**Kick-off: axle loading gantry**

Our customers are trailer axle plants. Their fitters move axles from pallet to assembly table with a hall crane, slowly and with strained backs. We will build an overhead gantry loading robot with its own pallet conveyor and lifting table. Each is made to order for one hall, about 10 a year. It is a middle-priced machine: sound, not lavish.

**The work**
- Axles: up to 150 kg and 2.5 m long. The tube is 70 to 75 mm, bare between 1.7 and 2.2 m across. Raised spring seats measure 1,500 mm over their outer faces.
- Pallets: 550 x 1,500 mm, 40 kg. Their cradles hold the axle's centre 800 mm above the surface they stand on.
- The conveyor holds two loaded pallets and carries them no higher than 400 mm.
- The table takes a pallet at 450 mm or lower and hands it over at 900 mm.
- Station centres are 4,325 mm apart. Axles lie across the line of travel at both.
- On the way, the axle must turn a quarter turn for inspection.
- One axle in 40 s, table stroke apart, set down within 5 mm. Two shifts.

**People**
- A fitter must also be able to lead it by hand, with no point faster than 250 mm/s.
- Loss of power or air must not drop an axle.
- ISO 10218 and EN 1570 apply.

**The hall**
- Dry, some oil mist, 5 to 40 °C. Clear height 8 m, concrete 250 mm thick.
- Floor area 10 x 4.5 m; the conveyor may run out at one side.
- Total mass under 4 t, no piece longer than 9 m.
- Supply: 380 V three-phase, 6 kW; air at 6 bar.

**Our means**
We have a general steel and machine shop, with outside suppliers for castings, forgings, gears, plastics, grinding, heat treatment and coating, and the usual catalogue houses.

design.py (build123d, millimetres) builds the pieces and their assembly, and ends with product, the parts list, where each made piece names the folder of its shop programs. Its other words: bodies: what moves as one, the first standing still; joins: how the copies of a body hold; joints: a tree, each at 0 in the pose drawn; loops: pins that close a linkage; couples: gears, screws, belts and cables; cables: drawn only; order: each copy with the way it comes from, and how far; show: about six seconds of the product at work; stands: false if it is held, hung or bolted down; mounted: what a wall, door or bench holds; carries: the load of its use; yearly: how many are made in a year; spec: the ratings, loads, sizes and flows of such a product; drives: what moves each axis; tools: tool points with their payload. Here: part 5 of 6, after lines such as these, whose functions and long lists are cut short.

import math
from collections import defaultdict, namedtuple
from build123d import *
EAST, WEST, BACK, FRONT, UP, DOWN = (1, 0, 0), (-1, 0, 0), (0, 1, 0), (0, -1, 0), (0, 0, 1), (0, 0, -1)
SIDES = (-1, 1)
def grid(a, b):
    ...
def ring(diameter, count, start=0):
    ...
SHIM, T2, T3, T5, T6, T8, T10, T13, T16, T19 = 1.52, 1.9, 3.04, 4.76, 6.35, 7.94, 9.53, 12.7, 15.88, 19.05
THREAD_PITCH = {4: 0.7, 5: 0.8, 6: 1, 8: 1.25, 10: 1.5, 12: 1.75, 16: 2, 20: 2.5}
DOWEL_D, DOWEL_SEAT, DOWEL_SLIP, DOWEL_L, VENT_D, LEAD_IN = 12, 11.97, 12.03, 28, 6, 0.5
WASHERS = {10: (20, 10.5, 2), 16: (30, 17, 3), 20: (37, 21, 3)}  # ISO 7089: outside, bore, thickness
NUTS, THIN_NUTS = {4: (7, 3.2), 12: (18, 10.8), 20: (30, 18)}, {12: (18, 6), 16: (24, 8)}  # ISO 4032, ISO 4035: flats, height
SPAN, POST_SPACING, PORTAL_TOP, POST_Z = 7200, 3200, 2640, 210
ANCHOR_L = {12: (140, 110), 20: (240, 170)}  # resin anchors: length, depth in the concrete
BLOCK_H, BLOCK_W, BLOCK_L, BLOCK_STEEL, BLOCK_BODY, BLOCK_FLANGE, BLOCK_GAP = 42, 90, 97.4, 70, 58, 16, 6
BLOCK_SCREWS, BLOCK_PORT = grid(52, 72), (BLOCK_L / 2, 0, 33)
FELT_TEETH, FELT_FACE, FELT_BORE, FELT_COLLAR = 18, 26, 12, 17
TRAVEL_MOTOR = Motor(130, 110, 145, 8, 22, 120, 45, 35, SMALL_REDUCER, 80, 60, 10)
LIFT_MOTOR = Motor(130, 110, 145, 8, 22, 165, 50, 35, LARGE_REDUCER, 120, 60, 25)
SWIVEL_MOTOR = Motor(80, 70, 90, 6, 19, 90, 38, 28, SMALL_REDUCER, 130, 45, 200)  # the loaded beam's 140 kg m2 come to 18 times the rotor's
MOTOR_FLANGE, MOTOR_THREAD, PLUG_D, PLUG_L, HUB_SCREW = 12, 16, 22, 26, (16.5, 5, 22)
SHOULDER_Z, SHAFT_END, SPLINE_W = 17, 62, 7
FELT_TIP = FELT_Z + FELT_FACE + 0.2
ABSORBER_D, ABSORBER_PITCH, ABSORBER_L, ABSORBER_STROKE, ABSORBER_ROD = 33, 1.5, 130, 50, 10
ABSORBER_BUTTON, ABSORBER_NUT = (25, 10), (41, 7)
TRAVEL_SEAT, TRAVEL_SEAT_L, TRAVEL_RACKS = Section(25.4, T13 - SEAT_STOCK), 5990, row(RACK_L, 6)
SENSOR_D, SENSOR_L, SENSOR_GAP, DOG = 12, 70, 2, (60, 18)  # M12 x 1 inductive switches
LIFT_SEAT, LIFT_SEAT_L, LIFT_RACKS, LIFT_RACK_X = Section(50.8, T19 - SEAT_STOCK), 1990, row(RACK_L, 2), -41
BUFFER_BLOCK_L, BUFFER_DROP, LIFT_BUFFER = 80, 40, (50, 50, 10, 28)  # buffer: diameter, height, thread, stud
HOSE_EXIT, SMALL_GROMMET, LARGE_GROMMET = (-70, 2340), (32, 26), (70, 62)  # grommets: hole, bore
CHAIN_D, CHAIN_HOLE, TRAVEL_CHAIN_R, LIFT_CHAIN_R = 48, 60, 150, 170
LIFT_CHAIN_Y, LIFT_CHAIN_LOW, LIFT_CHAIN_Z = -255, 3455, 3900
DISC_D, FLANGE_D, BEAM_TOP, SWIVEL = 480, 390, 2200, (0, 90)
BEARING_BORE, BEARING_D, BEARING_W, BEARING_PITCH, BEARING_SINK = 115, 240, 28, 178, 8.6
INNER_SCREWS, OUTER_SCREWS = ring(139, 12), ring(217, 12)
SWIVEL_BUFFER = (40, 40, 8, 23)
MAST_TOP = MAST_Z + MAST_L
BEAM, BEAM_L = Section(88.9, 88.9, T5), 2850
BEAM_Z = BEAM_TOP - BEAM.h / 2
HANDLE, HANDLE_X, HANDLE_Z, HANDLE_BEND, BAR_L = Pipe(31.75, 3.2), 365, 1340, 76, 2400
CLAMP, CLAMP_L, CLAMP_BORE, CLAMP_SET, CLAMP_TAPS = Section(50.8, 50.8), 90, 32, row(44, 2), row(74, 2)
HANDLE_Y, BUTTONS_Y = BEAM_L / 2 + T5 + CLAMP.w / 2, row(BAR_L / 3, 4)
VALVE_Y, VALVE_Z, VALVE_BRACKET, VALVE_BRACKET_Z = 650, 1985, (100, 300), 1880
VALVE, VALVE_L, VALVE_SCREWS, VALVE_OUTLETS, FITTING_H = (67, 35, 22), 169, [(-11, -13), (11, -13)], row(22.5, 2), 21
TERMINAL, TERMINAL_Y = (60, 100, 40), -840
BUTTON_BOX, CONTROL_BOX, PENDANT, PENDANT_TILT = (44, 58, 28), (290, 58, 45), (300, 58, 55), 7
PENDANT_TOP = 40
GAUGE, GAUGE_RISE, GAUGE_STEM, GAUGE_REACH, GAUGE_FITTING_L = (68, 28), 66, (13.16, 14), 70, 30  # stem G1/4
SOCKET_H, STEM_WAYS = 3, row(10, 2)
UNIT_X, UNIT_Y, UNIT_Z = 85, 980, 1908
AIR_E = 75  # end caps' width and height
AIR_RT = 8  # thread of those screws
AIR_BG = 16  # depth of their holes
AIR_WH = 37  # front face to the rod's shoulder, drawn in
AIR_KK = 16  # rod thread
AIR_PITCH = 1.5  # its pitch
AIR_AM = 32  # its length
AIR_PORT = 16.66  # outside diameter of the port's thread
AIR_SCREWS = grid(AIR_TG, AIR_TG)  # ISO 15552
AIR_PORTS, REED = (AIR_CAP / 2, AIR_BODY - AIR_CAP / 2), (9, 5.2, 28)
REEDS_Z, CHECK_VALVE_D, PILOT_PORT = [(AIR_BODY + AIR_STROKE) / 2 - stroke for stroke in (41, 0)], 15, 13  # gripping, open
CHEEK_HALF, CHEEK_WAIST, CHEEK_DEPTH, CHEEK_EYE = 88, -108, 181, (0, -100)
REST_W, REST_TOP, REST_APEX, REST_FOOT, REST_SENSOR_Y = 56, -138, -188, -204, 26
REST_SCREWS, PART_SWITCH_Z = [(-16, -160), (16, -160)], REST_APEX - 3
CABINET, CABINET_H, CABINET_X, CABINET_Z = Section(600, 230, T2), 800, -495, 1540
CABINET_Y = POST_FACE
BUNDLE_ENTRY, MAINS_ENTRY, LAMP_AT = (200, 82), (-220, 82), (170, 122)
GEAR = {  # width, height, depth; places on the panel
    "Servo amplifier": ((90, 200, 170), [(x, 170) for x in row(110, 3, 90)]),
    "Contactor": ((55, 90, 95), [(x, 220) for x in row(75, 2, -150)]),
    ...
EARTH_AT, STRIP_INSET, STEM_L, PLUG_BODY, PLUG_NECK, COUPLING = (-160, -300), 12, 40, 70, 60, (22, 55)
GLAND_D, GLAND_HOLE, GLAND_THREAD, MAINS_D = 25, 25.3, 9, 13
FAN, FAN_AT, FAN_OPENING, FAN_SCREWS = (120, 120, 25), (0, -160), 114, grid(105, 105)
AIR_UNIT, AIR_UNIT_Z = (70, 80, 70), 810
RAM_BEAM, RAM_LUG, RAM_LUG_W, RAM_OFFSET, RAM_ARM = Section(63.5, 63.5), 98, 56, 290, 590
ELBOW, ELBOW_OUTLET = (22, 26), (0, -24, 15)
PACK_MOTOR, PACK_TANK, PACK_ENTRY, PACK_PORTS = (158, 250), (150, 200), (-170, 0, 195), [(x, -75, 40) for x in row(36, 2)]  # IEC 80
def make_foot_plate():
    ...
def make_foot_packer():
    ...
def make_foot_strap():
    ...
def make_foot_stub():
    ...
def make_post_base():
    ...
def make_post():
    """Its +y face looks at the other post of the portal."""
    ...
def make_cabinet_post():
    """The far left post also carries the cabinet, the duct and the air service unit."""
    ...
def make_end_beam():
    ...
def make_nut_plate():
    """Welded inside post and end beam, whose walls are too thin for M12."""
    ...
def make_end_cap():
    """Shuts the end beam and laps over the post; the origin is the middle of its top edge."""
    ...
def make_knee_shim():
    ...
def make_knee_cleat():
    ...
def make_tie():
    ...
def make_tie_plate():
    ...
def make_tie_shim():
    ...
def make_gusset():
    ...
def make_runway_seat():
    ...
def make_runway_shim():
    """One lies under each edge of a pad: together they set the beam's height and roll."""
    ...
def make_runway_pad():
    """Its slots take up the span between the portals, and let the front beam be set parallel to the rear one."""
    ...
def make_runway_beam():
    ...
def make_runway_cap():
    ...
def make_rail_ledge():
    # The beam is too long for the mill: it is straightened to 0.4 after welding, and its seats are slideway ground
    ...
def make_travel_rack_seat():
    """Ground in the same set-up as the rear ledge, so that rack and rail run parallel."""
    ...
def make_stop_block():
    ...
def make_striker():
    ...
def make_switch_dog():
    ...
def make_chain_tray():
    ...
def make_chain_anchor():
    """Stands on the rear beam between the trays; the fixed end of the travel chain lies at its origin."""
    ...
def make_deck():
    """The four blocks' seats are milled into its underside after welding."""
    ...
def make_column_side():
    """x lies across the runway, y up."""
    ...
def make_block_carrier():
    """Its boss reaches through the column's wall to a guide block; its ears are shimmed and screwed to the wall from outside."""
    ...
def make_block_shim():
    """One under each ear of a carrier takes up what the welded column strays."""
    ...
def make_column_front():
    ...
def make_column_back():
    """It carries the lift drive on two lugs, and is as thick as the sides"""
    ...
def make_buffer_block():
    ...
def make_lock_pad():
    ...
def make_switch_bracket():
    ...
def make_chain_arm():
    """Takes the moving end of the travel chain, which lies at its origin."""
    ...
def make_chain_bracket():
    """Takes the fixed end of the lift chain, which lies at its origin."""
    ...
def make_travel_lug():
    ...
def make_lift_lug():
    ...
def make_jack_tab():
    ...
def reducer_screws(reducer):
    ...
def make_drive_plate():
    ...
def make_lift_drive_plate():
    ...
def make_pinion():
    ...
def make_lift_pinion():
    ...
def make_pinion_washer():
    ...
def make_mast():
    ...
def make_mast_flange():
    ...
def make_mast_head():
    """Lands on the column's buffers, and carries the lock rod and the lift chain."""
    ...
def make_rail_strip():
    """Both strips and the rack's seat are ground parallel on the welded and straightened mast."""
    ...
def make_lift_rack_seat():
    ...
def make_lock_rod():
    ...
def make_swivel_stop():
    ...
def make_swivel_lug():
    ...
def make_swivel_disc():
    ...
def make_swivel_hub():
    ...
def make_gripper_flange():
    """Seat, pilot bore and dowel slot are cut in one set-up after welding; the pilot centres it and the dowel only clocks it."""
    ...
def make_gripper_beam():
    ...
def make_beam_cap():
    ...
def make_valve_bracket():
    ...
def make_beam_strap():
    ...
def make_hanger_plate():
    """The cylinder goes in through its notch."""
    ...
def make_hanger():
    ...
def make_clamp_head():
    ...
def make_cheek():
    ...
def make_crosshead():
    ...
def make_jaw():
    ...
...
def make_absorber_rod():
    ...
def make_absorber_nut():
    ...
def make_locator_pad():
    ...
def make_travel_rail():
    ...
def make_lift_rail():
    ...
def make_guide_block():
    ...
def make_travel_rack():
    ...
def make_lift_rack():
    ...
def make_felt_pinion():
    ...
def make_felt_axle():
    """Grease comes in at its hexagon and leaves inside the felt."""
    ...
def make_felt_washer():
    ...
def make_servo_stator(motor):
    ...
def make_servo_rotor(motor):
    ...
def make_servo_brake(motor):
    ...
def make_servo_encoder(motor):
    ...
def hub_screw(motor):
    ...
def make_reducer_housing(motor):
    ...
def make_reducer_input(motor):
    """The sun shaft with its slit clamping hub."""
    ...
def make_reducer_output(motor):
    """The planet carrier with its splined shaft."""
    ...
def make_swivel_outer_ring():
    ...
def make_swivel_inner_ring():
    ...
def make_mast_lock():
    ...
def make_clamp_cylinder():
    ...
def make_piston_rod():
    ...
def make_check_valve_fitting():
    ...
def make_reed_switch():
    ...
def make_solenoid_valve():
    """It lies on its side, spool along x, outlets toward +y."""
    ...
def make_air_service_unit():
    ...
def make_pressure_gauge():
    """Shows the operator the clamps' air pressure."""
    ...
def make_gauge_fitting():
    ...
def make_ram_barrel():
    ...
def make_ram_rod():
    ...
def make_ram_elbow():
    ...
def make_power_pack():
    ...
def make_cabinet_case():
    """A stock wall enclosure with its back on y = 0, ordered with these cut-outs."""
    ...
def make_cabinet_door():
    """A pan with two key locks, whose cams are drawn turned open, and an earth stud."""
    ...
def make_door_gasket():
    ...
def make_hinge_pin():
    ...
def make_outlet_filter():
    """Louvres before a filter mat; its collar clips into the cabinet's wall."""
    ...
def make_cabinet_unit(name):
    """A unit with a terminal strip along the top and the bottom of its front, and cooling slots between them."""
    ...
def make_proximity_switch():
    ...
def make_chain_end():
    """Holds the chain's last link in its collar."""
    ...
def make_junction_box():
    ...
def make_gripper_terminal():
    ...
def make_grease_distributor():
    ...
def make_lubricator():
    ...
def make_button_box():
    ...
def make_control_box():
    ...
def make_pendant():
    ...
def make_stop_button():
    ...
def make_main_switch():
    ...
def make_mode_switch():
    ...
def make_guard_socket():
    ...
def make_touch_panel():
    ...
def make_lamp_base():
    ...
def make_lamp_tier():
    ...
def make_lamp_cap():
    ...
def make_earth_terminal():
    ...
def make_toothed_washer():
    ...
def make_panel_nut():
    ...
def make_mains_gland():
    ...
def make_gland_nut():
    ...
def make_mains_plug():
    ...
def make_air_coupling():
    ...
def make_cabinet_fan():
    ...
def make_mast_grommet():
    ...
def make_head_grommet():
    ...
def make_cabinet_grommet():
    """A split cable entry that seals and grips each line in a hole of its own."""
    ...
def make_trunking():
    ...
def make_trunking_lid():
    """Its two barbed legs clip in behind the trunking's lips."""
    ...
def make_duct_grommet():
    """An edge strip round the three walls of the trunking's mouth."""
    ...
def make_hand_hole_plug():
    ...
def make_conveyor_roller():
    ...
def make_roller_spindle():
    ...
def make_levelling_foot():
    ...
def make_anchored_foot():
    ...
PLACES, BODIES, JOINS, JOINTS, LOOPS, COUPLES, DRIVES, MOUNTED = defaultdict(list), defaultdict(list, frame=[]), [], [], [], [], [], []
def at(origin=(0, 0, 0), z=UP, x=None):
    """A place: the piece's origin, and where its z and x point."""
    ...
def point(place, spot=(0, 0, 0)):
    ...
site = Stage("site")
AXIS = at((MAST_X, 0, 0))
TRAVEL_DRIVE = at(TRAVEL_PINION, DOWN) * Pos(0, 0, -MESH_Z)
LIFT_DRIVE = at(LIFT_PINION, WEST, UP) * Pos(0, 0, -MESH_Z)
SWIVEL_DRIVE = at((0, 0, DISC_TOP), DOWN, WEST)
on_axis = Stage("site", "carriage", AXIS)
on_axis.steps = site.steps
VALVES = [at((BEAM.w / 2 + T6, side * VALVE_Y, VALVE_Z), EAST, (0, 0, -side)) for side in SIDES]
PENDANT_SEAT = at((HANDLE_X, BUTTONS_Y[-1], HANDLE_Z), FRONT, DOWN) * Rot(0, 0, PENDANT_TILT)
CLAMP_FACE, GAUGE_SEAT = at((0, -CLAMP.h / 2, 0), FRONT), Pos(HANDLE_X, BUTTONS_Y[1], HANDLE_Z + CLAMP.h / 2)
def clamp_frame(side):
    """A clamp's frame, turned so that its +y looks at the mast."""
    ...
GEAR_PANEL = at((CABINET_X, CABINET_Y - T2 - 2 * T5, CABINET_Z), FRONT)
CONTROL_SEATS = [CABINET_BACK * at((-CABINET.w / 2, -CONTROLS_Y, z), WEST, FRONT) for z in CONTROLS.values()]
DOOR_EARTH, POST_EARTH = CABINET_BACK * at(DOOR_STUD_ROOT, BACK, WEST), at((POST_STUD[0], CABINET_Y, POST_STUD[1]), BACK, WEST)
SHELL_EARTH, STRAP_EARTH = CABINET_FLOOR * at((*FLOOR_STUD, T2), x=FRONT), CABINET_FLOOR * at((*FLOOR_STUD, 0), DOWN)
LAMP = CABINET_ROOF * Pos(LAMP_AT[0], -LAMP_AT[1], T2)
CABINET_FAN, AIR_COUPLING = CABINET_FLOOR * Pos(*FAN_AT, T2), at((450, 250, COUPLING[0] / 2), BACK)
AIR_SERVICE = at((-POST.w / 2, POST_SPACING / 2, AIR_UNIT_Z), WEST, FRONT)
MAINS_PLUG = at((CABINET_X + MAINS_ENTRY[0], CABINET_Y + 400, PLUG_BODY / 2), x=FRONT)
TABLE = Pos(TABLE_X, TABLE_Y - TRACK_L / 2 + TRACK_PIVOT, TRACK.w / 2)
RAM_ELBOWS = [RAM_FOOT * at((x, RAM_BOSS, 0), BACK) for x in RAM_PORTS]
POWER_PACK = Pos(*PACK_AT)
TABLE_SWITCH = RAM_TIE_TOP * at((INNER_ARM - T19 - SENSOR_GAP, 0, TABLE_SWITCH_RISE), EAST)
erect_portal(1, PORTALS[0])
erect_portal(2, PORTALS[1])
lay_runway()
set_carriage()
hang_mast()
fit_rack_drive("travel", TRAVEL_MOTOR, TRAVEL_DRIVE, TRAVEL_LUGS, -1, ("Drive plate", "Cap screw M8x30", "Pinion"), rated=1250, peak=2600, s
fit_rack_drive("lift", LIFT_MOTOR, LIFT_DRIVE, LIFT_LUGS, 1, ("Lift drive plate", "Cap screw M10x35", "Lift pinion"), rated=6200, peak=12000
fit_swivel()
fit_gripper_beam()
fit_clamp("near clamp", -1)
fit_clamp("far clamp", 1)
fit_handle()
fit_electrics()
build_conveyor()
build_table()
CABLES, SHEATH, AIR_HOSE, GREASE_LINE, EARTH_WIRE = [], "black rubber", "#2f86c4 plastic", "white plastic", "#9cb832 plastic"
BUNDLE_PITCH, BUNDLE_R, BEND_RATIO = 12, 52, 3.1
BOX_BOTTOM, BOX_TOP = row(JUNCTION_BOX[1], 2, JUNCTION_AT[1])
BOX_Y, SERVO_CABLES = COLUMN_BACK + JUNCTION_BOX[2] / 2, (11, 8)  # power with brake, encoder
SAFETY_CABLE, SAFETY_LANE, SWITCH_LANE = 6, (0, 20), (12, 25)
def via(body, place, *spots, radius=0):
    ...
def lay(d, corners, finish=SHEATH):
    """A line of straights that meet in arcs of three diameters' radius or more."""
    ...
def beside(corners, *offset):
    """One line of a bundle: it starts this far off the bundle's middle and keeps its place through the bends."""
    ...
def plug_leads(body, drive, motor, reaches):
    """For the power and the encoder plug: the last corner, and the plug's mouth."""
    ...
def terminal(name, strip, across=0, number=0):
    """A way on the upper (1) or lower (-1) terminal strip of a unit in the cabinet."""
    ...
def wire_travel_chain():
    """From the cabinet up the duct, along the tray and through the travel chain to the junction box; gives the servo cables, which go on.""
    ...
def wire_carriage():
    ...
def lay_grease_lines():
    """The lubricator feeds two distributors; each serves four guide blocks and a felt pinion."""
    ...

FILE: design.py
def wire_lift_chain():
    """From the junction box through the lift chain and down inside the mast to the gripper; gives two free lanes."""
    r, y, half = LIFT_CHAIN_R, LIFT_CHAIN_Y, BUNDLE_PITCH / 2
    chain = via(
        "carriage", AXIS, (-r, y, LIFT_CHAIN_Z - T10), (-r, y, LIFT_CHAIN_LOW), (r, y, LIFT_CHAIN_LOW), radius=r
    ) + via("mast", AXIS, (r, y, MAST_TOP))
    trunk = via("carriage", AXIS, (-150, BOX_Y, BOX_TOP)) + via(
        "carriage", AXIS * Pos(0, 0, 3950), (-150, BOX_Y), (-255, BOX_Y), (-255, y), (-r, y), radius=40
    )
    trunk += chain + via("mast", AXIS * Pos(0, 0, MAST_TOP + 80), (r, y), (r, 0), (0, 0), radius=BUNDLE_R) + via("mast", AXIS, (0, 0, 3000))
    lay(CHAIN_D, chain, "black plastic")
    lines = sorted(
        (beside(trunk, *offset) for offset in grid(BUNDLE_PITCH, BUNDLE_PITCH)), key=lambda line: (round(line[-1].spot.Y), line[-1].spot.X)
    )
    safety = min((beside(trunk, *offset) for offset in ring(32, 4)), key=lambda line: line[-1].spot.Y)
    # Control cable, air hose and safety cable: their diameters, lanes, and places in the mast's grommet
    for line, d, x, across, up in ((lines[0], 8, -half, 3, 4.5), (lines[1], 8, half, 3, -4.5), (safety, SAFETY_CABLE, 0, -6, 0)):
        y, z, end = HOSE_EXIT[0] + across, HOSE_EXIT[1] + up, TERMINAL_Y + 28 - across
        line += via("mast", AXIS, (x, y, 2700), (x, y, z), (-135, y, z))
        arch = via("gripper", AXIS, (x - 30, -460, z + 120 + across), radius=480)
        lay(d, line + arch + via("gripper", AXIS, (x, end, BEAM_TOP + 70), (x, end, BEAM_TOP + TERMINAL[2])))
    return lines[2:]


def wire_motors(servo, mast_lanes):
    """Power and encoder cables run unbroken from each amplifier to its motor."""
    travel, lift = plug_leads("carriage", TRAVEL_DRIVE, TRAVEL_MOTOR, (70, 50)), plug_leads("carriage", LIFT_DRIVE, LIFT_MOTOR, (50, 50))
    swivel = plug_leads("mast", SWIVEL_DRIVE, SWIVEL_MOTOR, (35.5, 25.5))
    for k, d in enumerate(SERVO_CABLES):
        for line, z, tail in zip(servo[k::2], (3365, 3420, 3310), (travel[k], lift[k], swivel[k])):
            (x, y, _), (to_x, to_y, _), z = line[-1].spot, tail[0].spot, z + k * BUNDLE_PITCH
            if tail is swivel[k]:
                lane, to_x, to_y = mast_lanes[k][3:], x + 75 + 2 * k * BUNDLE_PITCH, 300
                tail = via(
                    "carriage", at(), (lane[0].spot.X, to_y, lane[0].spot.Z)
                ) + lane + via("mast", AXIS, (0, tail[0].spot.Y, 2810 - 100 * k)) + tail
            else:
                to_x += (1 - k) * BUNDLE_PITCH
            lay(d, line + via("carriage", at(), (x, y, z), (to_x, y, z), (to_x, to_y, z)) + tail)


def wire_gripper():
    terminal_z, lane_x = BEAM_TOP + TERMINAL[2] / 2, -BEAM.w / 2 - 8

    def run(d, *spots):
        lay(d, via("gripper", AXIS, *spots))

    def along_beam(port, to):
        """Out of the terminal's left side and along the beam."""
        y, z = TERMINAL_Y + 42 - 14 * port, BEAM_TOP - 22 - 9 * port
        return [(-TERMINAL[0] / 2, y, terminal_z), (lane_x, y, terminal_z), (lane_x, y, z), (lane_x, to, z)]

    for side, valve in zip(SIDES, VALVES):
        clamp, middle, mouth = clamp_frame(side), valve * Pos(0, 0, VALVE[2] / 2), VALVE[1] / 2 + FITTING_H
        for x, z in zip(VALVE_OUTLETS[::-side], AIR_PORTS):
            run(8, point(middle, (x, mouth)), point(middle, (x, mouth + 30)), point(clamp, (0, 220, z)), point(clamp, (0, AIR_E / 2 + FITTING_H, z)))
        for hand in SIDES:  # each line's pressure opens the other line's check valve
            ports = [[point(clamp, (hand * x, AIR_E / 2 + PILOT_PORT, z)) for x in (CHECK_VALVE_D / 2, 28)] for z in AIR_PORTS]
            run(4, *ports[0], *ports[1][::-1])
        feed = [(-side * 20, TERMINAL_Y + TERMINAL[1] / 2, terminal_z), (-side * 20, -560, terminal_z), (-side * 75, -560, terminal_z)]
        if side > 0:
            feed += [(-75, -560, BEAM_Z), (-75, 560, BEAM_Z), (-75, 560, VALVE_Z)]
        run(8, *feed, point(middle, (0, 560 - VALVE_Y)), point(middle, (0, -mouth)))
        coils = [[point(middle, (x, 14.5))] for x in (-side * 70, side * 70)]
        switch = [
            [point(clamp, (0, 80, CHEEK_EYE[1])), point(clamp, (0, REST_SENSOR_Y, CHEEK_EYE[1])), point(clamp, (0, REST_SENSOR_Y, PART_SWITCH_Z + SENSOR_L))]
        ]
        reeds = [[(UNIT_X + AIR_E / 2 + 2, side * (UNIT_Y - REED[1] / 2), UNIT_Z + z)] for z in REEDS_Z]
        for port, (ends, x) in enumerate(zip(coils + switch + reeds, (None, None, UNIT_X + 20, None, None))):
            x, y, z = x or ends[0][0], -side * (TERMINAL_Y + 14) + 14 * (2 - port), ends[0][2]
            lead = [(TERMINAL[0] / 2, y, terminal_z), (x, y, terminal_z)] if side < 0 else along_beam(port, y) + [(lane_x, y, z)]
            run(3, *lead, (x, y, z), *ends)
    pendant, box = PENDANT_SEAT * CLAMP_FACE * Pos(-PENDANT_TOP, 0, PENDANT[2] / 2), Pos(HANDLE_X + CLAMP.h / 2 + 12, 0, HANDLE_Z)
    run(7, *along_beam(5, 775), (lane_x, 775, 2085), (220, 895, 2085), point(pendant, (-120, 0)), point(pendant))
    run(7, *along_beam(6, 60), (-20, -22, 2010), (70, -22, 2120), (HANDLE_X, -22, 2120), point(box, (0, -22, CONTROL_BOX[0] / 2)))
    z, end = HANDLE_Z - CLAMP.h / 2 - 17, BUTTON_BOX[1] / 2
    for side in SIDES:
        x = point(box)[0]
        run(5, (x, side * CONTROL_BOX[1] / 2, z), (x, side * 70, z), (HANDLE_X, side * 130, z), (HANDLE_X, side * (BUTTONS_Y[2] - end), z))
    run(5, (HANDLE_X, BUTTONS_Y[1] - end, z), (HANDLE_X, BUTTONS_Y[0] + end, z))
    y, top, fitting = TERMINAL_Y - 25, BEAM_TOP + TERMINAL[2], GAUGE_SEAT * Pos(GAUGE_REACH, 0, -GAUGE_FITTING_L)
    hose = [(20, y, top), (20, y, top + 20), (56, y, top + 20), (56, y, 2190), (56, -30, 2190), (110, -30, 2125), (HANDLE_X, -30, 2125)]
    hose += [(HANDLE_X, -30, HANDLE_Z + 70), (HANDLE_X + 20, -90, HANDLE_Z), (HANDLE_X + 20, BUTTONS_Y[1] + 100, HANDLE_Z)]
    run(4, *hose, point(fitting, (0, 30, -25)), point(fitting, (0, 0, -25)), point(fitting))  # air to the gauge


def wire_cabinet():
    def jumper(d, a, b, level, *before):
        lay(d, via("frame", GEAR_PANEL, *before, a, (*a[:2], level), (*b[:2], level), b), SHEATH if d > 4 else "blue plastic")

    def from_wall(d, seat, way, b, level):
        stem = GEAR_PANEL.inverse() * seat * Pos(0, STEM_WAYS[way], -STEM_L)
        jumper(d, point(stem, (0, 0, -4 * d)), b, level, point(stem))

    isolator, stop, touch, mode, guard = CONTROL_SEATS
    lamp = point(GEAR_PANEL.inverse() * LAMP, (0, STEM_WAYS[0], -STEM_L))
    from_wall(7, isolator, 0, terminal("Mains terminal", 1), 160)
    from_wall(7, isolator, 1, terminal("Breaker", -1), 160)
    jumper(7, terminal("Breaker", 1, -10), terminal("Contactor", -1), 125)
    jumper(7, terminal("Contactor", 1), terminal("Contactor", 1, number=1), 125)
    jumper(7, terminal("Contactor", -1, 16, 1), terminal("Servo amplifier", 1, -20), 195)
    jumper(7, terminal("Contactor", -1, 0, 1), terminal("Motor starter", 1), 170)
    jumper(5, terminal("Servo amplifier", 1, 0, 1), terminal("Braking resistor", 1, 40), 212)
    jumper(5, terminal("Breaker", 1, 10), terminal("Fuse holder", 1), 140)
    jumper(5, terminal("Fuse holder", -1, -8), terminal("Power supply", 1, 10), 160)
    jumper(4, terminal("Controller", 1, -45), terminal("Motor starter", -1, -10), 222)
    jumper(4, terminal("Safety controller", -1), terminal("Servo amplifier", -1, 5), 230)
    jumper(4, terminal("Power supply", -1, -12), terminal("Safety controller", 1, -12), 132)
    jumper(4, terminal("Power supply", -1), terminal("Controller", 1, -60), 132)
    jumper(4, terminal("Power supply", -1, 15), terminal("Servo amplifier", -1, -30), 188)
    jumper(4, terminal("Controller", 1, 10), terminal("Servo amplifier", -1, -10), 188)
    jumper(4, terminal("Safety controller", -1, 14), terminal("Controller", -1, -60), 132)
    from_wall(4, stop, 1, terminal("Safety controller", -1, -12), 170)
    from_wall(4, mode, 1, terminal("Safety controller", -1, -24), 160)
    from_wall(4, guard, 1, terminal("Safety controller", -1, -34), 150)
    from_wall(4, touch, 1, terminal("Controller", 1, -30), 181)
    for k in (0, 1):
        jumper(4, terminal("Safety controller", 1, 8 * k - 3), terminal("Contactor", -1, 16 - 32 * k, k), 150)
        jumper(7, terminal("Servo amplifier", 1, 20, k), terminal("Servo amplifier", 1, -20, k + 1), 195)
        jumper(5, terminal("Servo amplifier", 1, 34, k), terminal("Servo amplifier", 1, -34, k + 1), 188)  # DC link
        jumper(4, terminal("Servo amplifier", -1, 20, k), terminal("Servo amplifier", -1, -20, k + 1), 188)
    x, y, z = terminal("Controller", 1, 50)
    lay(4, via("frame", GEAR_PANEL, lamp, (lamp[0], 320, lamp[2]), (lamp[0], 320, 215), (x, y, 215), (x, y, z)), "blue plastic")
    x, y, z = terminal("Controller", -1, 10)
    lay(4, via("frame", GEAR_PANEL, (x, y, z), (x, y, 150)) + via("frame", CABINET_FAN, (10, 0, FAN[2])), "blue plastic")
    (_, height, _), [(x, y)] = GEAR["Mains terminal"]
    entry = Pos(CABINET_X + MAINS_ENTRY[0], CABINET_Y - MAINS_ENTRY[1])
    mains = via("frame", MAINS_PLUG, (PLUG_NECK, 0)) + via("frame", entry, (0, 0, PLUG_BODY / 2), radius=120) + via("frame", entry, (0, 0, 1190))
    lay(MAINS_D, mains + via("frame", GEAR_PANEL, (x, y - height, 25), (x, y - height / 2, 25)))
    x, y, z = terminal("Mains terminal", -1, 14)
    earth = via("frame", GEAR_PANEL * Pos(*EARTH_AT), (50, 0, 80), (50, 0, 3), (18, 0, 3))
    lay(4, via("frame", GEAR_PANEL, (x, y, z), (x, y, 80)) + earth, EARTH_WIRE)
    x, y, z = terminal("Mains terminal", -1, 4)
    loop = via("frame", DOOR_EARTH, (160, 82, 30), (160, -35, 30)) + via("door", DOOR_EARTH, (70, -35, 3), (70, 0, 3), (18, 0, 3))
    lay(4, via("frame", GEAR_PANEL, (x, y, z), (x, y, 120)) + loop, EARTH_WIRE)  # the loop pays out as the door swings open
    x, y, z = terminal("Mains terminal", -1, -12)
    lay(4, via("frame", GEAR_PANEL, (x, y, z), (x, y, 190)) + via("frame", SHELL_EARTH, (160, 0, 60), (110, 0, 3), (18, 0, 3)), EARTH_WIRE)
    lay(4, via("frame", STRAP_EARTH, (18, 0, 3), (70, 0, 3)) + via("frame", POST_EARTH, (70, 0, 3), (18, 0, 3)), EARTH_WIRE)
    x, y, z = terminal("Controller", -1, 50)
    entry = Pos(CABINET_X + BUNDLE_ENTRY[0], POST_SPACING / 2) * Pos(*SWITCH_LANE)
    lead = via("frame", GEAR_PANEL, (x, y, z), (x, y, 100)) + via("frame", entry, (0, 0, 1230), (0, 0, AIR_UNIT_Z), radius=90)
    lay(4, lead + via("frame", AIR_SERVICE, (0, 0, 110), (0, 0, AIR_UNIT[2] + 18)))  # pressure switch


def lay_hoses():
    inlet = via("frame", AIR_SERVICE, (AIR_UNIT[1] / 2, 0, 45), (100, 0, 45)) + via("frame", at(), (-150, 1480, 11), (100, 1200, 11), radius=150)
    lay(12, inlet + via("frame", AIR_COUPLING, (0, 0, 300), (0, 0, COUPLING[1]), radius=300), AIR_HOSE)
    # The ram's pressure hose and the return from its rod's side lie on the floor, under the table's ties
    for elbow, reach, y, port in zip(RAM_ELBOWS, (60, 95), (1290, 1260), PACK_PORTS):
        bend = via("ram barrel", TABLE * elbow * Pos(*ELBOW_OUTLET), (0, 0), (0, -reach))
        floor = via("frame", Pos(bend[1].spot.X, 0, 6), (0, point(TABLE)[1] + RAM_OFFSET + 20)) + via("frame", at(), (bend[1].spot.X, y, 6), radius=200)
        floor += via("frame", at(), (point(POWER_PACK, port)[0], y, 6), radius=200)
        lay(12, bend + floor + via("frame", POWER_PACK * Pos(*port), (0, -220, 6 - port[2]), (0, -80), (0, 0)))


def wire_table_switch():
    """Over the ram tie, and beside the hoses to the power pack's terminal box."""
    lead = via("frame", TABLE * TABLE_SWITCH * Pos(0, 0, -SENSOR_L), (0, 0, 0), (0, 0, -63), (60, 0, -63))
    tail = via("frame", POWER_PACK * Pos(*PACK_ENTRY), (45, -110), (45, -45))
    (x, y, _), (to_x, to_y, _) = lead[-1].spot, tail[0].spot
    floor = via("frame", at(), (x, y, 2)) + via("frame", Pos(0, 1300, 2), (x, 0), (to_x, 0), radius=200) + via("frame", at(), (to_x, to_y, 2))
    lay(4, lead + floor + tail)


wire_motors(wire_travel_chain(), wire_lift_chain())
wire_carriage()
lay_grease_lines()
wire_gripper()
wire_cabinet()
lay_hoses()
wire_table_switch()


def copies(piece, shape):
    return [place * shape for place in PLACES[piece]]


if __name__ == "__main__":
    assembly = Compound(children=[
        *copies("Foot plate", make_foot_plate()),  # Foot plate
        *copies("Foot stub", make_foot_stub()),  # Foot stub
        *copies("Post base", make_post_base()),  # Post base
        *copies("Post", make_post()),  # Post
        *copies("Foot strap", make_foot_strap()),  # Foot strap
        *copies("Nut plate", make_nut_plate()),  # Nut plate
        *copies("Foot packer", make_foot_packer()),  # Foot packer
        *copies("Anchor stud M20", make_anchor_stud(20)),  # Anchor stud M20
        *copies("Washer M20", make_washer(20)),  # Washer M20
        *copies("Nut M20", make_nut(20)),  # Nut M20
        *copies("Cabinet post", make_cabinet_post()),  # Cabinet post
        *copies("Tie", make_tie()),  # Tie
        *copies("Tie plate", make_tie_plate()),  # Tie plate
        *copies("Tie shim", make_tie_shim()),  # Tie shim
        *copies("Bolt M8x25", make_bolt(8, 25)),  # Bolt M8x25
        *copies("End beam", make_end_beam()),  # End beam
        *copies("End cap", make_end_cap()),  # End cap
        *copies("Runway seat", make_runway_seat()),  # Runway seat
        *copies("Gusset", make_gusset()),  # Gusset
        *copies("Knee shim", make_knee_shim()),  # Knee shim
        *copies("Bolt M12x40", make_bolt(12, 40)),  # Bolt M12x40
        *copies("Knee cleat", make_knee_cleat()),  # Knee cleat
        *copies("Cap screw M12x30", make_cap_screw(12, 30)),  # Cap screw M12x30
        *copies("Runway beam", make_runway_beam()),  # Runway beam
        *copies("Runway cap", make_runway_cap()),  # Runway cap
        *copies("Runway pad", make_runway_pad()),  # Runway pad
        *copies("Rail ledge", make_rail_ledge()),  # Rail ledge
        *copies("Runway shim", make_runway_shim()),  # Runway shim
        *copies("Washer M16", make_washer(16)),  # Washer M16
        *copies("Bolt M16x30", make_bolt(16, 30)),  # Bolt M16x30
        *copies("Travel rail", make_travel_rail()),  # Travel rail
        *copies("Cap screw M8x25", make_cap_screw(8, 25)),  # Cap screw M8x25
        *copies("Guide block", make_guide_block()),  # Guide block
        *copies("Stop block", make_stop_block()),  # Stop block
        *copies("Shock absorber", make_shock_absorber()),  # Shock absorber
        *copies("Absorber rod", make_absorber_rod()),  # Absorber rod
        *copies("Absorber nut", make_absorber_nut()),  # Absorber nut
        *copies("Cap screw M10x35", make_cap_screw(10, 35)),  # Cap screw M10x35
        *copies("Travel rack seat", make_travel_rack_seat()),  # Travel rack seat
        *copies("Chain anchor", make_chain_anchor()),  # Chain anchor
        *copies("Chain tray", make_chain_tray()),  # Chain tray
        *copies("Switch dog", make_switch_dog()),  # Switch dog
        *copies("Travel rack", make_travel_rack()),  # Travel rack
        *copies("Cap screw M8x30", make_cap_screw(8, 30)),  # Cap screw M8x30
        *copies("Column front", make_column_front()),  # Column front
        *copies("Column side", make_column_side()),  # Column side
        *copies("Column back", make_column_back()),  # Column back
        *copies("Deck", make_deck()),  # Deck
        *copies("Buffer block", make_buffer_block()),  # Buffer block
        *copies("Striker", make_striker()),  # Striker
        *copies("Travel lug", make_travel_lug()),  # Travel lug
        *copies("Lift lug", make_lift_lug()),  # Lift lug
        *copies("Lock pad", make_lock_pad()),  # Lock pad
        *copies("Switch bracket", make_switch_bracket()),  # Switch bracket
        *copies("Chain arm", make_chain_arm()),  # Chain arm
        *copies("Chain bracket", make_chain_bracket()),  # Chain bracket
        *copies("Cap screw M10x30", make_cap_screw(10, 30)),  # Cap screw M10x30
        *copies("Buffer", make_buffer(LIFT_BUFFER)),  # Buffer
        *copies("Mast", make_mast()),  # Mast
        *copies("Mast flange", make_mast_flange()),  # Mast flange
        *copies("Mast head", make_mast_head()),  # Mast head
        *copies("Lift rack seat", make_lift_rack_seat()),  # Lift rack seat
        *copies("Rail strip", make_rail_strip()),  # Rail strip
        *copies("Lift rail", make_lift_rail()),  # Lift rail
        *copies("Lift rack", make_lift_rack()),  # Lift rack
        *copies("Mast grommet", make_mast_grommet()),  # Mast grommet
        *copies("Head grommet", make_head_grommet()),  # Head grommet
        *copies("Block carrier", make_block_carrier()),  # Block carrier
        *copies("Cap screw M10x40", make_cap_screw(10, 40)),  # Cap screw M10x40
        *copies("Block shim", make_block_shim()),  # Block shim
        *copies("Washer M10", make_washer(10)),  # Washer M10
        *copies("Cap screw M10x25", make_cap_screw(10, 25)),  # Cap screw M10x25
        *copies("Mast lock", make_mast_lock()),  # Mast lock
        *copies("Cap screw M8x70", make_cap_screw(8, 70)),  # Cap screw M8x70
        *copies("Lock rod", make_lock_rod()),  # Lock rod
        *copies("Cap screw M12x35", make_cap_screw(12, 35)),  # Cap screw M12x35
        *copies("Drive plate", make_drive_plate()),  # Drive plate
        *copies("Travel reducer", make_reducer_housing(TRAVEL_MOTOR)),  # Travel reducer
        *copies("Travel reducer input", make_reducer_input(TRAVEL_MOTOR)),  # Travel reducer input
        *copies("Travel reducer output", make_reducer_output(TRAVEL_MOTOR)),  # Travel reducer output
        *copies("Travel motor", make_servo_stator(TRAVEL_MOTOR)),  # Travel motor
        *copies("Travel rotor", make_servo_rotor(TRAVEL_MOTOR)),  # Travel rotor
        *copies("Travel brake", make_servo_brake(TRAVEL_MOTOR)),  # Travel brake
        *copies("Travel encoder", make_servo_encoder(TRAVEL_MOTOR)),  # Travel encoder
        *copies("Cap screw M5x16", make_cap_screw(5, 16)),  # Cap screw M5x16
        *copies("Pinion", make_pinion()),  # Pinion
        *copies("Pinion washer", make_pinion_washer()),  # Pinion washer
        *copies("Felt axle", make_felt_axle()),  # Felt axle
        *copies("Felt pinion", make_felt_pinion()),  # Felt pinion
        *copies("Felt washer", make_felt_washer()),  # Felt washer
        *copies("Cap screw M6x12", make_cap_screw(6, 12)),  # Cap screw M6x12
        *copies("Jack tab", make_jack_tab()),  # Jack tab
        *copies("Set screw M8x16", make_set_screw(8, 16)),  # Set screw M8x16
        *copies("Lift drive plate", make_lift_drive_plate()),  # Lift drive plate
        *copies("Lift reducer", make_reducer_housing(LIFT_MOTOR)),  # Lift reducer
        *copies("Lift reducer input", make_reducer_input(LIFT_MOTOR)),  # Lift reducer input
        *copies("Lift reducer output", make_reducer_output(LIFT_MOTOR)),  # Lift reducer output
        *copies("Lift motor", make_servo_stator(LIFT_MOTOR)),  # Lift motor
        *copies("Lift rotor", make_servo_rotor(LIFT_MOTOR)),  # Lift rotor
        *copies("Lift brake", make_servo_brake(LIFT_MOTOR)),  # Lift brake
        *copies("Lift encoder", make_servo_encoder(LIFT_MOTOR)),  # Lift encoder
        *copies("Lift pinion", make_lift_pinion()),  # Lift pinion
        *copies("Swivel disc", make_swivel_disc()),  # Swivel disc
        *copies("Swivel reducer", make_reducer_housing(SWIVEL_MOTOR)),  # Swivel reducer
        *copies("Swivel reducer input", make_reducer_input(SWIVEL_MOTOR)),  # Swivel reducer input
        *copies("Swivel reducer output", make_reducer_output(SWIVEL_MOTOR)),  # Swivel reducer output
        *copies("Swivel motor", make_servo_stator(SWIVEL_MOTOR)),  # Swivel motor
        *copies("Swivel rotor", make_servo_rotor(SWIVEL_MOTOR)),  # Swivel rotor
        *copies("Swivel brake", make_servo_brake(SWIVEL_MOTOR)),  # Swivel brake
        *copies("Swivel encoder", make_servo_encoder(SWIVEL_MOTOR)),  # Swivel encoder
        *copies("Cap screw M6x25", make_cap_screw(6, 25)),  # Cap screw M6x25
        *copies("Swivel outer ring", make_swivel_outer_ring()),  # Swivel outer ring
        *copies("Swivel inner ring", make_swivel_inner_ring()),  # Swivel inner ring
        *copies("Swivel hub", make_swivel_hub()),  # Swivel hub
        *copies("Cap screw M8x35", make_cap_screw(8, 35)),  # Cap screw M8x35
        *copies("Dowel", make_dowel()),  # Dowel
        *copies("Swivel stop", make_swivel_stop()),  # Swivel stop
        *copies("Swivel buffer", make_buffer(SWIVEL_BUFFER)),  # Swivel buffer
        *copies("Bolt M12x30", make_bolt(12, 30)),  # Bolt M12x30
        *copies("Hand hole plug", make_hand_hole_plug()),  # Hand hole plug
        *copies("Gripper beam", make_gripper_beam()),  # Gripper beam
        *copies("Arm socket", make_bar_clamp()),  # Arm socket
        *copies("Gripper flange", make_gripper_flange()),  # Gripper flange
        *copies("Swivel lug", make_swivel_lug()),  # Swivel lug
        *copies("Beam cap", make_beam_cap()),  # Beam cap
        *copies("Valve bracket", make_valve_bracket()),  # Valve bracket
        *copies("Solenoid valve", make_solenoid_valve()),  # Solenoid valve
        *copies("Cap screw M4x30", make_cap_screw(4, 30)),  # Cap screw M4x30
        *copies("Gripper terminal", make_gripper_terminal()),  # Gripper terminal
        *copies("Cap screw M4x8", make_cap_screw(4, 8)),  # Cap screw M4x8
        *copies("Clamp head", make_clamp_head()),  # Clamp head
        *copies("Hanger", make_hanger()),  # Hanger
        *copies("Hanger plate", make_hanger_plate()),  # Hanger plate
        *copies("Clamp cylinder", make_clamp_cylinder()),  # Clamp cylinder
        *copies("Piston rod", make_piston_rod()),  # Piston rod
        *copies("Check valve fitting", make_check_valve_fitting()),  # Check valve fitting
        *copies("Reed switch", make_reed_switch()),  # Reed switch
        *copies("Crosshead", make_crosshead()),  # Crosshead
        *copies("Rod nut", make_nut(AIR_KK, THIN_NUTS)),  # Rod nut
        *copies("Jaw", make_jaw()),  # Jaw
        *copies("Pivot bush", make_pivot_bush()),  # Pivot bush
        *copies("Link bush", make_link_bush()),  # Link bush
        *copies("Jaw pad", make_jaw_pad()),  # Jaw pad
        *copies("Sunk screw M4x12", make_sunk_screw(4, 12)),  # Sunk screw M4x12
        *copies("Jaw link", make_jaw_link()),  # Jaw link
        *copies("Link pin", make_link_pin()),  # Link pin
        *copies("Link circlip", make_link_circlip()),  # Link circlip
        *copies("Cheek", make_cheek()),  # Cheek
        *copies("Vee rest", make_vee_rest()),  # Vee rest
        *copies("Proximity switch", make_proximity_switch()),  # Proximity switch
        *copies("Switch nut", make_nut(SENSOR_D, THIN_NUTS)),  # Switch nut
        *copies("Jaw spacer", make_jaw_spacer()),  # Jaw spacer
        *copies("Pivot pin", make_pivot_pin()),  # Pivot pin
        *copies("Pivot circlip", make_pivot_circlip()),  # Pivot circlip
        *copies("Locator pad", make_locator_pad()),  # Locator pad
        *copies("Nut M12", make_nut(12)),  # Nut M12
        *copies("Beam strap", make_beam_strap()),  # Beam strap
        *copies("Cap screw M10x110", make_cap_screw(10, 110)),  # Cap screw M10x110
        *copies("Middle handle arm", make_middle_handle_arm()),  # Middle handle arm
        *copies("Handle bar", make_handle_bar()),  # Handle bar
        *copies("Bar clamp", make_bar_clamp()),  # Bar clamp
        *copies("Near handle arm", make_near_handle_arm()),  # Near handle arm
        *copies("Tube plug", make_tube_plug()),  # Tube plug
        *copies("Far handle arm", make_far_handle_arm()),  # Far handle arm
        *copies("Set screw M8x10", make_set_screw(8, 10)),  # Set screw M8x10
        *copies("Button box", make_button_box()),  # Button box
        *copies("Cap screw M4x10", make_cap_screw(4, 10)),  # Cap screw M4x10
        *copies("Pendant", make_pendant()),  # Pendant
        *copies("Control box", make_control_box()),  # Control box
        *copies("Gauge bracket", make_gauge_bracket()),  # Gauge bracket
        *copies("Pressure gauge", make_pressure_gauge()),  # Pressure gauge
        *copies("Gauge fitting", make_gauge_fitting()),  # Gauge fitting
        *copies("Chain end", make_chain_end()),  # Chain end
        *copies("Junction box", make_junction_box()),  # Junction box
        *copies("Grease distributor", make_grease_distributor()),  # Grease distributor
        *copies("Lubricator", make_lubricator()),  # Lubricator
        *copies("Trunking", make_trunking()),  # Trunking
        *copies("Duct grommet", make_duct_grommet()),  # Duct grommet
        *copies("Cap screw M6x10", make_cap_screw(6, 10)),  # Cap screw M6x10
        *copies("Trunking lid", make_trunking_lid()),  # Trunking lid
        *copies("Air service unit", make_air_service_unit()),  # Air service unit
        *copies("Cabinet arm", make_cabinet_arm()),  # Cabinet arm
        *copies("Cabinet case", make_cabinet_case()),  # Cabinet case
        *copies("Outlet filter", make_outlet_filter()),  # Outlet filter
        *copies("Clinch nut", make_clinch_nut()),  # Clinch nut
        *copies("Toothed washer", make_toothed_washer()),  # Toothed washer
        *copies("Earth terminal", make_earth_terminal()),  # Earth terminal
        *copies("Nut M4", make_nut(4)),  # Nut M4
        *copies("Cabinet grommet", make_cabinet_grommet()),  # Cabinet grommet
        *copies("Mains gland", make_mains_gland()),  # Mains gland
        *copies("Gland nut", make_gland_nut()),  # Gland nut
        *copies("Panel spacer", make_axle_washer()),  # Panel spacer
        *copies("Mounting panel", make_mounting_panel()),  # Mounting panel
        *copies("Cap screw M8x20", make_cap_screw(8, 20)),  # Cap screw M8x20
        *copies("Cabinet fan", make_cabinet_fan()),  # Cabinet fan
        *copies("Servo amplifier", make_cabinet_unit("Servo amplifier")),  # Servo amplifier
        *copies("Contactor", make_cabinet_unit("Contactor")),  # Contactor
        *copies("Braking resistor", make_cabinet_unit("Braking resistor")),  # Braking resistor
        *copies("Motor starter", make_cabinet_unit("Motor starter")),  # Motor starter
        *copies("Fuse holder", make_cabinet_unit("Fuse holder")),  # Fuse holder
        *copies("Mains terminal", make_cabinet_unit("Mains terminal")),  # Mains terminal
        *copies("Breaker", make_cabinet_unit("Breaker")),  # Breaker
        *copies("Power supply", make_cabinet_unit("Power supply")),  # Power supply
        *copies("Safety controller", make_cabinet_unit("Safety controller")),  # Safety controller
        *copies("Controller", make_cabinet_unit("Controller")),  # Controller
        *copies("Green lamp", make_lamp_tier()),  # Green lamp
        *copies("Amber lamp", make_lamp_tier()),  # Amber lamp
        *copies("Red lamp", make_lamp_tier()),  # Red lamp
        *copies("Lamp base", make_lamp_base()),  # Lamp base
        *copies("Lamp cap", make_lamp_cap()),  # Lamp cap
        *copies("Panel nut", make_panel_nut()),  # Panel nut
        *copies("Main switch", make_main_switch()),  # Main switch
        *copies("Stop button", make_stop_button()),  # Stop button
        *copies("Touch panel", make_touch_panel()),  # Touch panel
        *copies("Mode switch", make_mode_switch()),  # Mode switch
        *copies("Guard socket", make_guard_socket()),  # Guard socket
        *copies("Cabinet door", make_cabinet_door()),  # Cabinet door
        *copies("Door gasket", make_door_gasket()),  # Door gasket
        *copies("Hinge pin", make_hinge_pin()),  # Hinge pin
        *copies("Mains plug", make_mains_plug()),  # Mains plug
        *copies("Air coupling", make_air_coupling()),  # Air coupling
        *copies("Conveyor channel", make_conveyor_channel()),  # Conveyor channel
        *copies("Slide channel", make_slide_channel()),  # Slide channel
        *copies("Side guide", make_side_guide()),  # Side guide
        *copies("Channel end", make_channel_end()),  # Channel end
        *copies("Conveyor leg", make_conveyor_leg()),  # Conveyor leg
        *copies("Leg plate", make_leg_plate()),  # Leg plate
        *copies("Lower rail", make_lower_rail()),  # Lower rail
        *copies("Levelling foot", make_levelling_foot()),  # Levelling foot
        *copies("Cross bar", make_cross_bar()),  # Cross bar
        *copies("Slide bar", make_slide_bar()),  # Slide bar
        *copies("Roller spindle", make_roller_spindle()),  # Roller spindle
        *copies("Conveyor roller", make_conveyor_roller()),  # Conveyor roller
        *copies("Anchored foot", make_anchored_foot()),  # Anchored foot
        *copies("Slide deck", make_slide_deck()),  # Slide deck
        *copies("Wear strip", make_wear_strip()),  # Wear strip
        *copies("Sunk screw M6x25", make_sunk_screw(6, 25)),  # Sunk screw M6x25
        *copies("Conveyor end plate", make_conveyor_end_plate()),  # Conveyor end plate

        *copies("Cap screw M8x16", make_cap_screw(8, 16)),  # Cap screw M8x16
        *copies("Anchor stud M12", make_anchor_stud(12)),  # Anchor stud M12
        *copies("Inner arm", make_inner_arm()),  # Inner arm
        *copies("Inner sleeve", make_inner_sleeve()),  # Inner sleeve
        *copies("Outer arm", make_outer_arm()),  # Outer arm
        *copies("Outer sleeve", make_outer_sleeve()),  # Outer sleeve
        *copies("Ram tube", make_ram_tube()),  # Ram tube
        *copies("Ram lug", make_ram_lug()),  # Ram lug
        *copies("Arm bush", make_arm_bush()),  # Arm bush
        *copies("Axle spacer", make_axle_spacer()),  # Axle spacer
        *copies("Centre axle", make_centre_axle()),  # Centre axle
        *copies("Axle washer", make_axle_washer()),  # Axle washer
        *copies("Roller axle", make_roller_axle()),  # Roller axle
        *copies("Track roller", make_track_roller()),  # Track roller
        *copies("Roller bush", make_roller_bush()),  # Roller bush
        *copies("Long spacer", make_long_spacer()),  # Long spacer
        *copies("Pivot tie", make_pivot_tie()),  # Pivot tie
        *copies("Pivot tie plate", make_pivot_tie_plate()),  # Pivot tie plate
        *copies("Foot lug", make_foot_lug()),  # Foot lug
        *copies("Foot axle", make_foot_axle()),  # Foot axle
        *copies("Ram tie", make_ram_tie()),  # Ram tie
        *copies("Ram tie plate", make_ram_tie_plate()),  # Ram tie plate
        *copies("Table switch bracket", make_table_switch_bracket()),  # Table switch bracket
        *copies("Base track", make_base_track()),  # Base track
        *copies("Floor tab", make_floor_tab()),  # Floor tab
        *copies("Base tie", make_base_tie()),  # Base tie
        *copies("Prop pin", make_prop_pin()),  # Prop pin
        *copies("Cap screw M10x20", make_cap_screw(10, 20)),  # Cap screw M10x20
        *copies("Ram barrel", make_ram_barrel()),  # Ram barrel
        *copies("Ram rod", make_ram_rod()),  # Ram rod
        *copies("Burst valve", make_ram_elbow()),  # Burst valve
        *copies("Ram elbow", make_ram_elbow()),  # Ram elbow
        *copies("Ram spacer", make_ram_spacer()),  # Ram spacer
        *copies("Ram pin", make_ram_pin()),  # Ram pin
        *copies("Ram circlip", make_ram_circlip()),  # Ram circlip
        *copies("Table top", make_table_top()),  # Table top
        *copies("Top bearer", make_top_bearer()),  # Top bearer
        *copies("Top track", make_top_track()),  # Top track
        *copies("Table end", make_table_end()),  # Table end
        *copies("Pivot axle", make_pivot_axle()),  # Pivot axle
        *copies("Power pack", make_power_pack()),  # Power pack
        *copies("Guide foot", make_guide_foot()),  # Guide foot
        *copies("Guide pin", make_guide_pin()),  # Guide pin
        *copies("Floor strip", make_floor_strip()),  # Floor strip
    ])

# ---------------------------------------------------------------- the product

S235, C45 = "mild steel S235", "steel C45"
BLUE, BLACK, YELLOW, SKY, NAVY = "#2f5a8f paint", "#222524 paint", "#d9b31f paint", "#39709b paint", "#27477f paint"
MADE = {
    (S235, BLUE): "Post base, Post, Cabinet post, End beam, Nut plate, End cap, Knee cleat, Tie, Tie plate, Gusset, Runway seat, Runway pad, Runway beam, Runway cap, "
    "Rail ledge, Travel rack seat, Switch dog, Chain tray, Block carrier, Deck, Column side, Column front, Column back, "
    "Buffer block, Lock pad, Switch bracket, Chain arm, Chain bracket, Travel lug, Lift lug, Mast, Mast flange, Mast head, Rail strip, Lift rack seat, "
    "Striker, Chain anchor, Near handle arm, Far handle arm, Middle handle arm, Arm socket, Cabinet arm",
    (S235, BLACK): "Foot plate, Foot stub, Foot strap, Swivel disc, Swivel lug, Gripper flange, Gripper beam, Beam cap, Valve bracket, Beam strap, Hanger plate, "
    "Hanger, Clamp head, Guide pin, Guide foot, Floor strip",
    (C45, "blackened steel"): "Stop block, Jack tab, Drive plate, Lift drive plate, Pinion washer, Swivel hub, Swivel stop, "
    "Prop pin, Cheek, Crosshead, Jaw, Jaw link, Jaw spacer, Track roller",
    (C45, "ground steel"): "Pivot pin, Link pin",
    ("case-hardening steel 16MnCr5", "ground steel"): "Pinion, Lift pinion, Ram pin",
    ("hardened shaft steel", "ground steel"): "Lock rod, Pivot axle, Foot axle, Centre axle, Roller axle",
    (S235, "zinc steel"): "Bar clamp, Axle washer, Panel spacer, Axle spacer, Long spacer, Ram spacer, Mounting panel, Gauge bracket",
    (S235, "blackened steel"): "Foot packer, Tie shim, Knee shim, Runway shim",
    ("stainless steel 304", "stainless steel"): "Handle bar, Block shim",
    ("acetal (POM)", "black plastic"): "Vee rest, Jaw pad",
    ("galvanised steel DX51D", "zinc steel"): "Slide deck",
    ("HDPE", "#b5483f plastic"): "Wear strip",
    (S235, SKY): "Conveyor channel, Slide channel, Side guide, Slide bar, Conveyor leg, Leg plate, Lower rail, Cross bar, Conveyor end plate, Channel end",
    ("structural steel S355", YELLOW): "Inner arm, Outer arm, Ram lug",
    (S235, YELLOW): "Top track, Base track, Floor tab, Base tie, Ram tie, Ram tie plate, Inner sleeve, Outer sleeve, Ram tube, "
    "Pivot tie, Pivot tie plate, Foot lug, Table switch bracket, Top bearer, Table top, Table end",
}
PIECES = {
    name: {"folder": name.lower().replace(" ", "_"), "material": material, "finish": finish}
    for (material, finish), names in MADE.items()
    for name in names.split(", ")
}
PIECES["Panel spacer"]["folder"] = PIECES["Axle washer"]["folder"]


def thread(d, start, way, length, pitch=None, male=False):
    return {"male": male, "d": d, "pitch": pitch or THREAD_PITCH[d], "from": start, "to": [a + b * length for a, b in zip(start, way)]}


def buy(piece, sold_as, material, finish, grams, threads=(), **more):
    PIECES[piece] = {
        "bought": sold_as, "material": material, "finish": finish, "grams": grams, **({"threads": list(threads)} if threads else {}), **more
    }


def buy_gearmotor(axis, motor, rating, torque, stator, rotor, brake, housing, output):
    size = motor.reducer
    servo = f"AC servo motor, {motor.frame} frame, 400 V, {rating}, safety-rated multi-turn absolute encoder"
    reducer = f"planetary reducer {size.d}, {motor.ratio}:1, {torque} N m, splined output, with clamping hub and lip seals"
    taps = [thread(size.screw, (x, y, 0), DOWN, size.thread) for x, y in reducer_screws(size)]
    taps += [thread(motor.screw, (x, y, -motor.gears - motor.adapter), UP, MOTOR_THREAD) for x, y in ring(motor.circle, 4, 45)]
    buy(f"{axis} motor", servo, "steel", "black paint", stator)
    buy(f"{axis} rotor", servo, "steel", "steel", rotor)
    buy(f"{axis} brake", servo, "steel", "dark grey paint", brake)
    buy(f"{axis} encoder", servo, "aluminium", "black paint", 3 * motor.frame)
    buy(f"{axis} reducer", reducer, "steel", "grey paint", housing, taps)
    buy(f"{axis} reducer input", reducer, "steel", "steel", 600, [thread(5, point(Pos(*hub_screw(motor)), (0, -HUB_SCREW[1] - 0.75, 0)), FRONT, 12)])
    buy(f"{axis} reducer output", reducer, "steel", "ground steel", output, [thread(12, (0, 0, SHAFT_END), DOWN, 28)])


STANDARDS = {"Cap screw": "ISO4762", "Bolt": "ISO4017", "Set screw": "ISO4026", "Sunk screw": "ISO10642"}
PIECES.update(
    {piece: {"bought": f"{standard} {piece.split()[-1]}"} for kind, standard in STANDARDS.items() for piece in PLACES if piece.startswith(kind)}
)
PIECES.update({"Dowel": {"bought": f"ISO2338 {DOWEL_D}x{DOWEL_L}"}, "Rod nut": {"bought": "ISO4035 M16x1.5"}})
PIECES.update({"Switch nut": {"bought": "ISO4035 M12x1"}, "Clinch nut": {"bought": "CLINCH M4"}})
PIECES.update({f"Washer M{d}": {"bought": f"ISO7089 M{d}"} for d in WASHERS})
PIECES.update({f"Nut M{d}": {"bought": f"ISO4032 M{d}"} for d in NUTS})
for d, (length, depth) in ANCHOR_L.items():
    sold_as = f"resin anchor M{d} x {length}, 8.8, with its capsule, set {depth} deep"
    grams = round(d * d * (length - depth) / 190)  # of what stands over the floor
    buy(f"Anchor stud M{d}", sold_as, "steel", "zinc steel", grams, [thread(d, (0, 0, 0), DOWN, length - depth, male=True)])
buy("Toothed washer", "toothed lock washer for M4", "spring steel", "zinc steel", 0.1)
buy("Tube plug", "rubber end plug for a 31.75 tube", "rubber", "black rubber", 10)
buy("Pivot circlip", "shaft circlip DIN 471 16 x 1", "spring steel", "blackened steel", 0.8, flexible=True)
buy("Link circlip", "shaft circlip DIN 471 12 x 1", "spring steel", "blackened steel", 0.5, flexible=True)
buy("Ram circlip", "shaft circlip DIN 471 25 x 1.2", "spring steel", "blackened steel", 1.8, flexible=True)
buy("Pivot bush", "sintered bronze bush 16 x 22 x 25", "sintered bronze", "bronze", 30)
buy("Link bush", "sintered bronze bush 12 x 16 x 20", "sintered bronze", "bronze", 12)
COMPOSITE = "mild steel strip with sintered bronze and PTFE lining"
buy("Arm bush", "flanged composite bush 35 x 39 x 16, flange 47", COMPOSITE, "tin-plated steel", 36)
buy("Roller bush", "wrapped composite bush 35 x 39 x 30", COMPOSITE, "tin-plated steel", 52)
for piece, (d, height, screw, stud), grams in (("Buffer", LIFT_BUFFER, 150), ("Swivel buffer", SWIVEL_BUFFER, 85)):
    sold_as = f"polyurethane buffer {d} x {height} on a steel plate, stud M{screw}"
    buy(piece, sold_as, "polyurethane on steel", "black plastic", grams, [thread(screw, (0, 0, 0), DOWN, stud, male=True)])
ABSORBER = "self-compensating hydraulic shock absorber M33 x 1.5, stroke 50, 330 J"
buy("Shock absorber", ABSORBER, "steel", "blackened steel", 560, [thread(ABSORBER_D, (0, 0, 0), DOWN, ABSORBER_L, ABSORBER_PITCH, True)])
buy("Absorber rod", ABSORBER, "steel", "chrome", 85)
buy("Absorber nut", "lock nut M33 x 1.5", "steel", "blackened steel", 33, [thread(ABSORBER_D, (0, 0, 0), UP, ABSORBER_NUT[1], ABSORBER_PITCH)])
buy("Locator pad", "thrust pad 50 on a threaded stem M12 x 160", "steel", "blackened steel", 320, [thread(12, (0, 0, 0), UP, 160, male=True)])
buy("Travel rail", "profile rail 30, 5840 long, butt-jointed", "bearing steel", "ground steel", 26100)
buy("Lift rail", "profile rail 30, 2080 long", "bearing steel", "ground steel", 9300)
buy(
    "Guide block",
    "profile rail carriage 30, flanged, 38.7 kN, with end wipers and a grease fitting in one end cap",
    "bearing steel",
    "ground steel",
    1090,
    [thread(10, (x, y, BLOCK_H), DOWN, BLOCK_FLANGE) for x, y in BLOCK_SCREWS],
)
for axis, segments in (("Travel", TRAVEL_RACKS), ("Lift", LIFT_RACKS)):
    buy(
        f"{axis} rack",
        f"rack module 3, 29 x 29, hardened and ground, matched set of {len(segments)} x 999, butt-jointed",
        C45,
        "blackened steel",
        5700 * len(segments),
    )
buy("Felt pinion", f"felt lubricating pinion, module 3, {FELT_TEETH} teeth", "felt", "#d8d2b8 plastic", 25)
FELT_THREADS = [thread(10, (0, 0, 0), DOWN, 12, male=True), thread(6, (0, 0, FELT_TIP - T16), DOWN, 13)]
buy("Felt axle", "axle for a felt pinion, M10, with grease inlet", "steel", "zinc steel", 60, FELT_THREADS)
buy("Felt washer", "large washer 6.6 x 24 x 2", "steel", "zinc steel", 7)
buy_gearmotor("Travel", TRAVEL_MOTOR, "1.5 kW, 4.77 N m, 3000 rpm, 24 V spring brake 8 N m", 95, 5200, 2200, 1700, 4600, 2240)
buy_gearmotor("Lift", LIFT_MOTOR, "3 kW, 9.55 N m, 3000 rpm, 24 V spring brake 16 N m", 650, 7800, 3400, 2200, 9500, 6500)
buy_gearmotor("Swivel", SWIVEL_MOTOR, "750 W, 2.39 N m, 3000 rpm, 24 V spring brake 2.4 N m", 230, 1800, 800, 700, 5600, 3640)
SWIVEL_BEARING = "bolted crossed roller bearing 115 x 240 x 28, static 135 kN"
buy("Swivel outer ring", SWIVEL_BEARING, "bearing steel", "ground steel", 3971)
buy("Swivel inner ring", SWIVEL_BEARING, "bearing steel", "ground steel", 2829, [thread(8, (x, y, 0), UP, BEARING_W) for x, y in INNER_SCREWS])
buy("Mast lock", "air-released safety rod lock for a 34.9 rod, 10 kN, with 24 V pilot valve", "steel", "grey paint", 3600)
AIR_CYLINDER = "ISO air cylinder 63 x 50, magnetic piston, 1870 N at 6 bar"
AIR_TAPS = [thread(AIR_RT, (x, y, 0), DOWN, AIR_BG) for x, y in AIR_SCREWS] + [
    thread(AIR_PORT, (0, AIR_E / 2, -z), FRONT, 10, 1.337) for z in AIR_PORTS
]
buy("Clamp cylinder", AIR_CYLINDER, "aluminium", "#5b5f60 paint", 1455, AIR_TAPS)
buy("Piston rod", AIR_CYLINDER, "chromed steel C45", "chrome", 545, [thread(AIR_KK, (0, 0, AIR_WH), UP, AIR_AM, AIR_PITCH, True)])
buy(
    "Check valve fitting",
    "pilot check valve with throttle and pilot branch, G3/8, 8 mm push-in",
    "brass",
    "nickel",
    45,
    [thread(AIR_PORT, (0, 0, 0), DOWN, 8, 1.337, True)],
)
buy("Reed switch", "reed switch 24 V with slot clip", "PA6", "black plastic", 8)
buy("Solenoid valve", "pneumatic solenoid valve 5/2, G1/4, 24 V DC, two coils, with fittings and silencers", "aluminium", "aluminium", 380)
buy("Air service unit", "air filter regulator G3/8 with lockable shut-off valve, gauge and 24 V pressure switch", "aluminium", "#3f7fb5 paint", 1100)
buy("Pressure gauge", "pressure gauge 63, 0 to 10 bar, G1/4", "stainless steel 304", "white paint", 160, [thread(GAUGE_STEM[0], (0, 0, 0), DOWN, GAUGE_STEM[1], 1.337, True)])
buy("Gauge fitting", "push-in fitting, female G1/4, for a 4 mm hose", "brass", "nickel", 25, [thread(GAUGE_STEM[0], (0, 0, 0), UP, 13, 1.337)])
RAM = "hydraulic cylinder 50/30 x 150, eye ends for 25 mm pins, 180 bar"
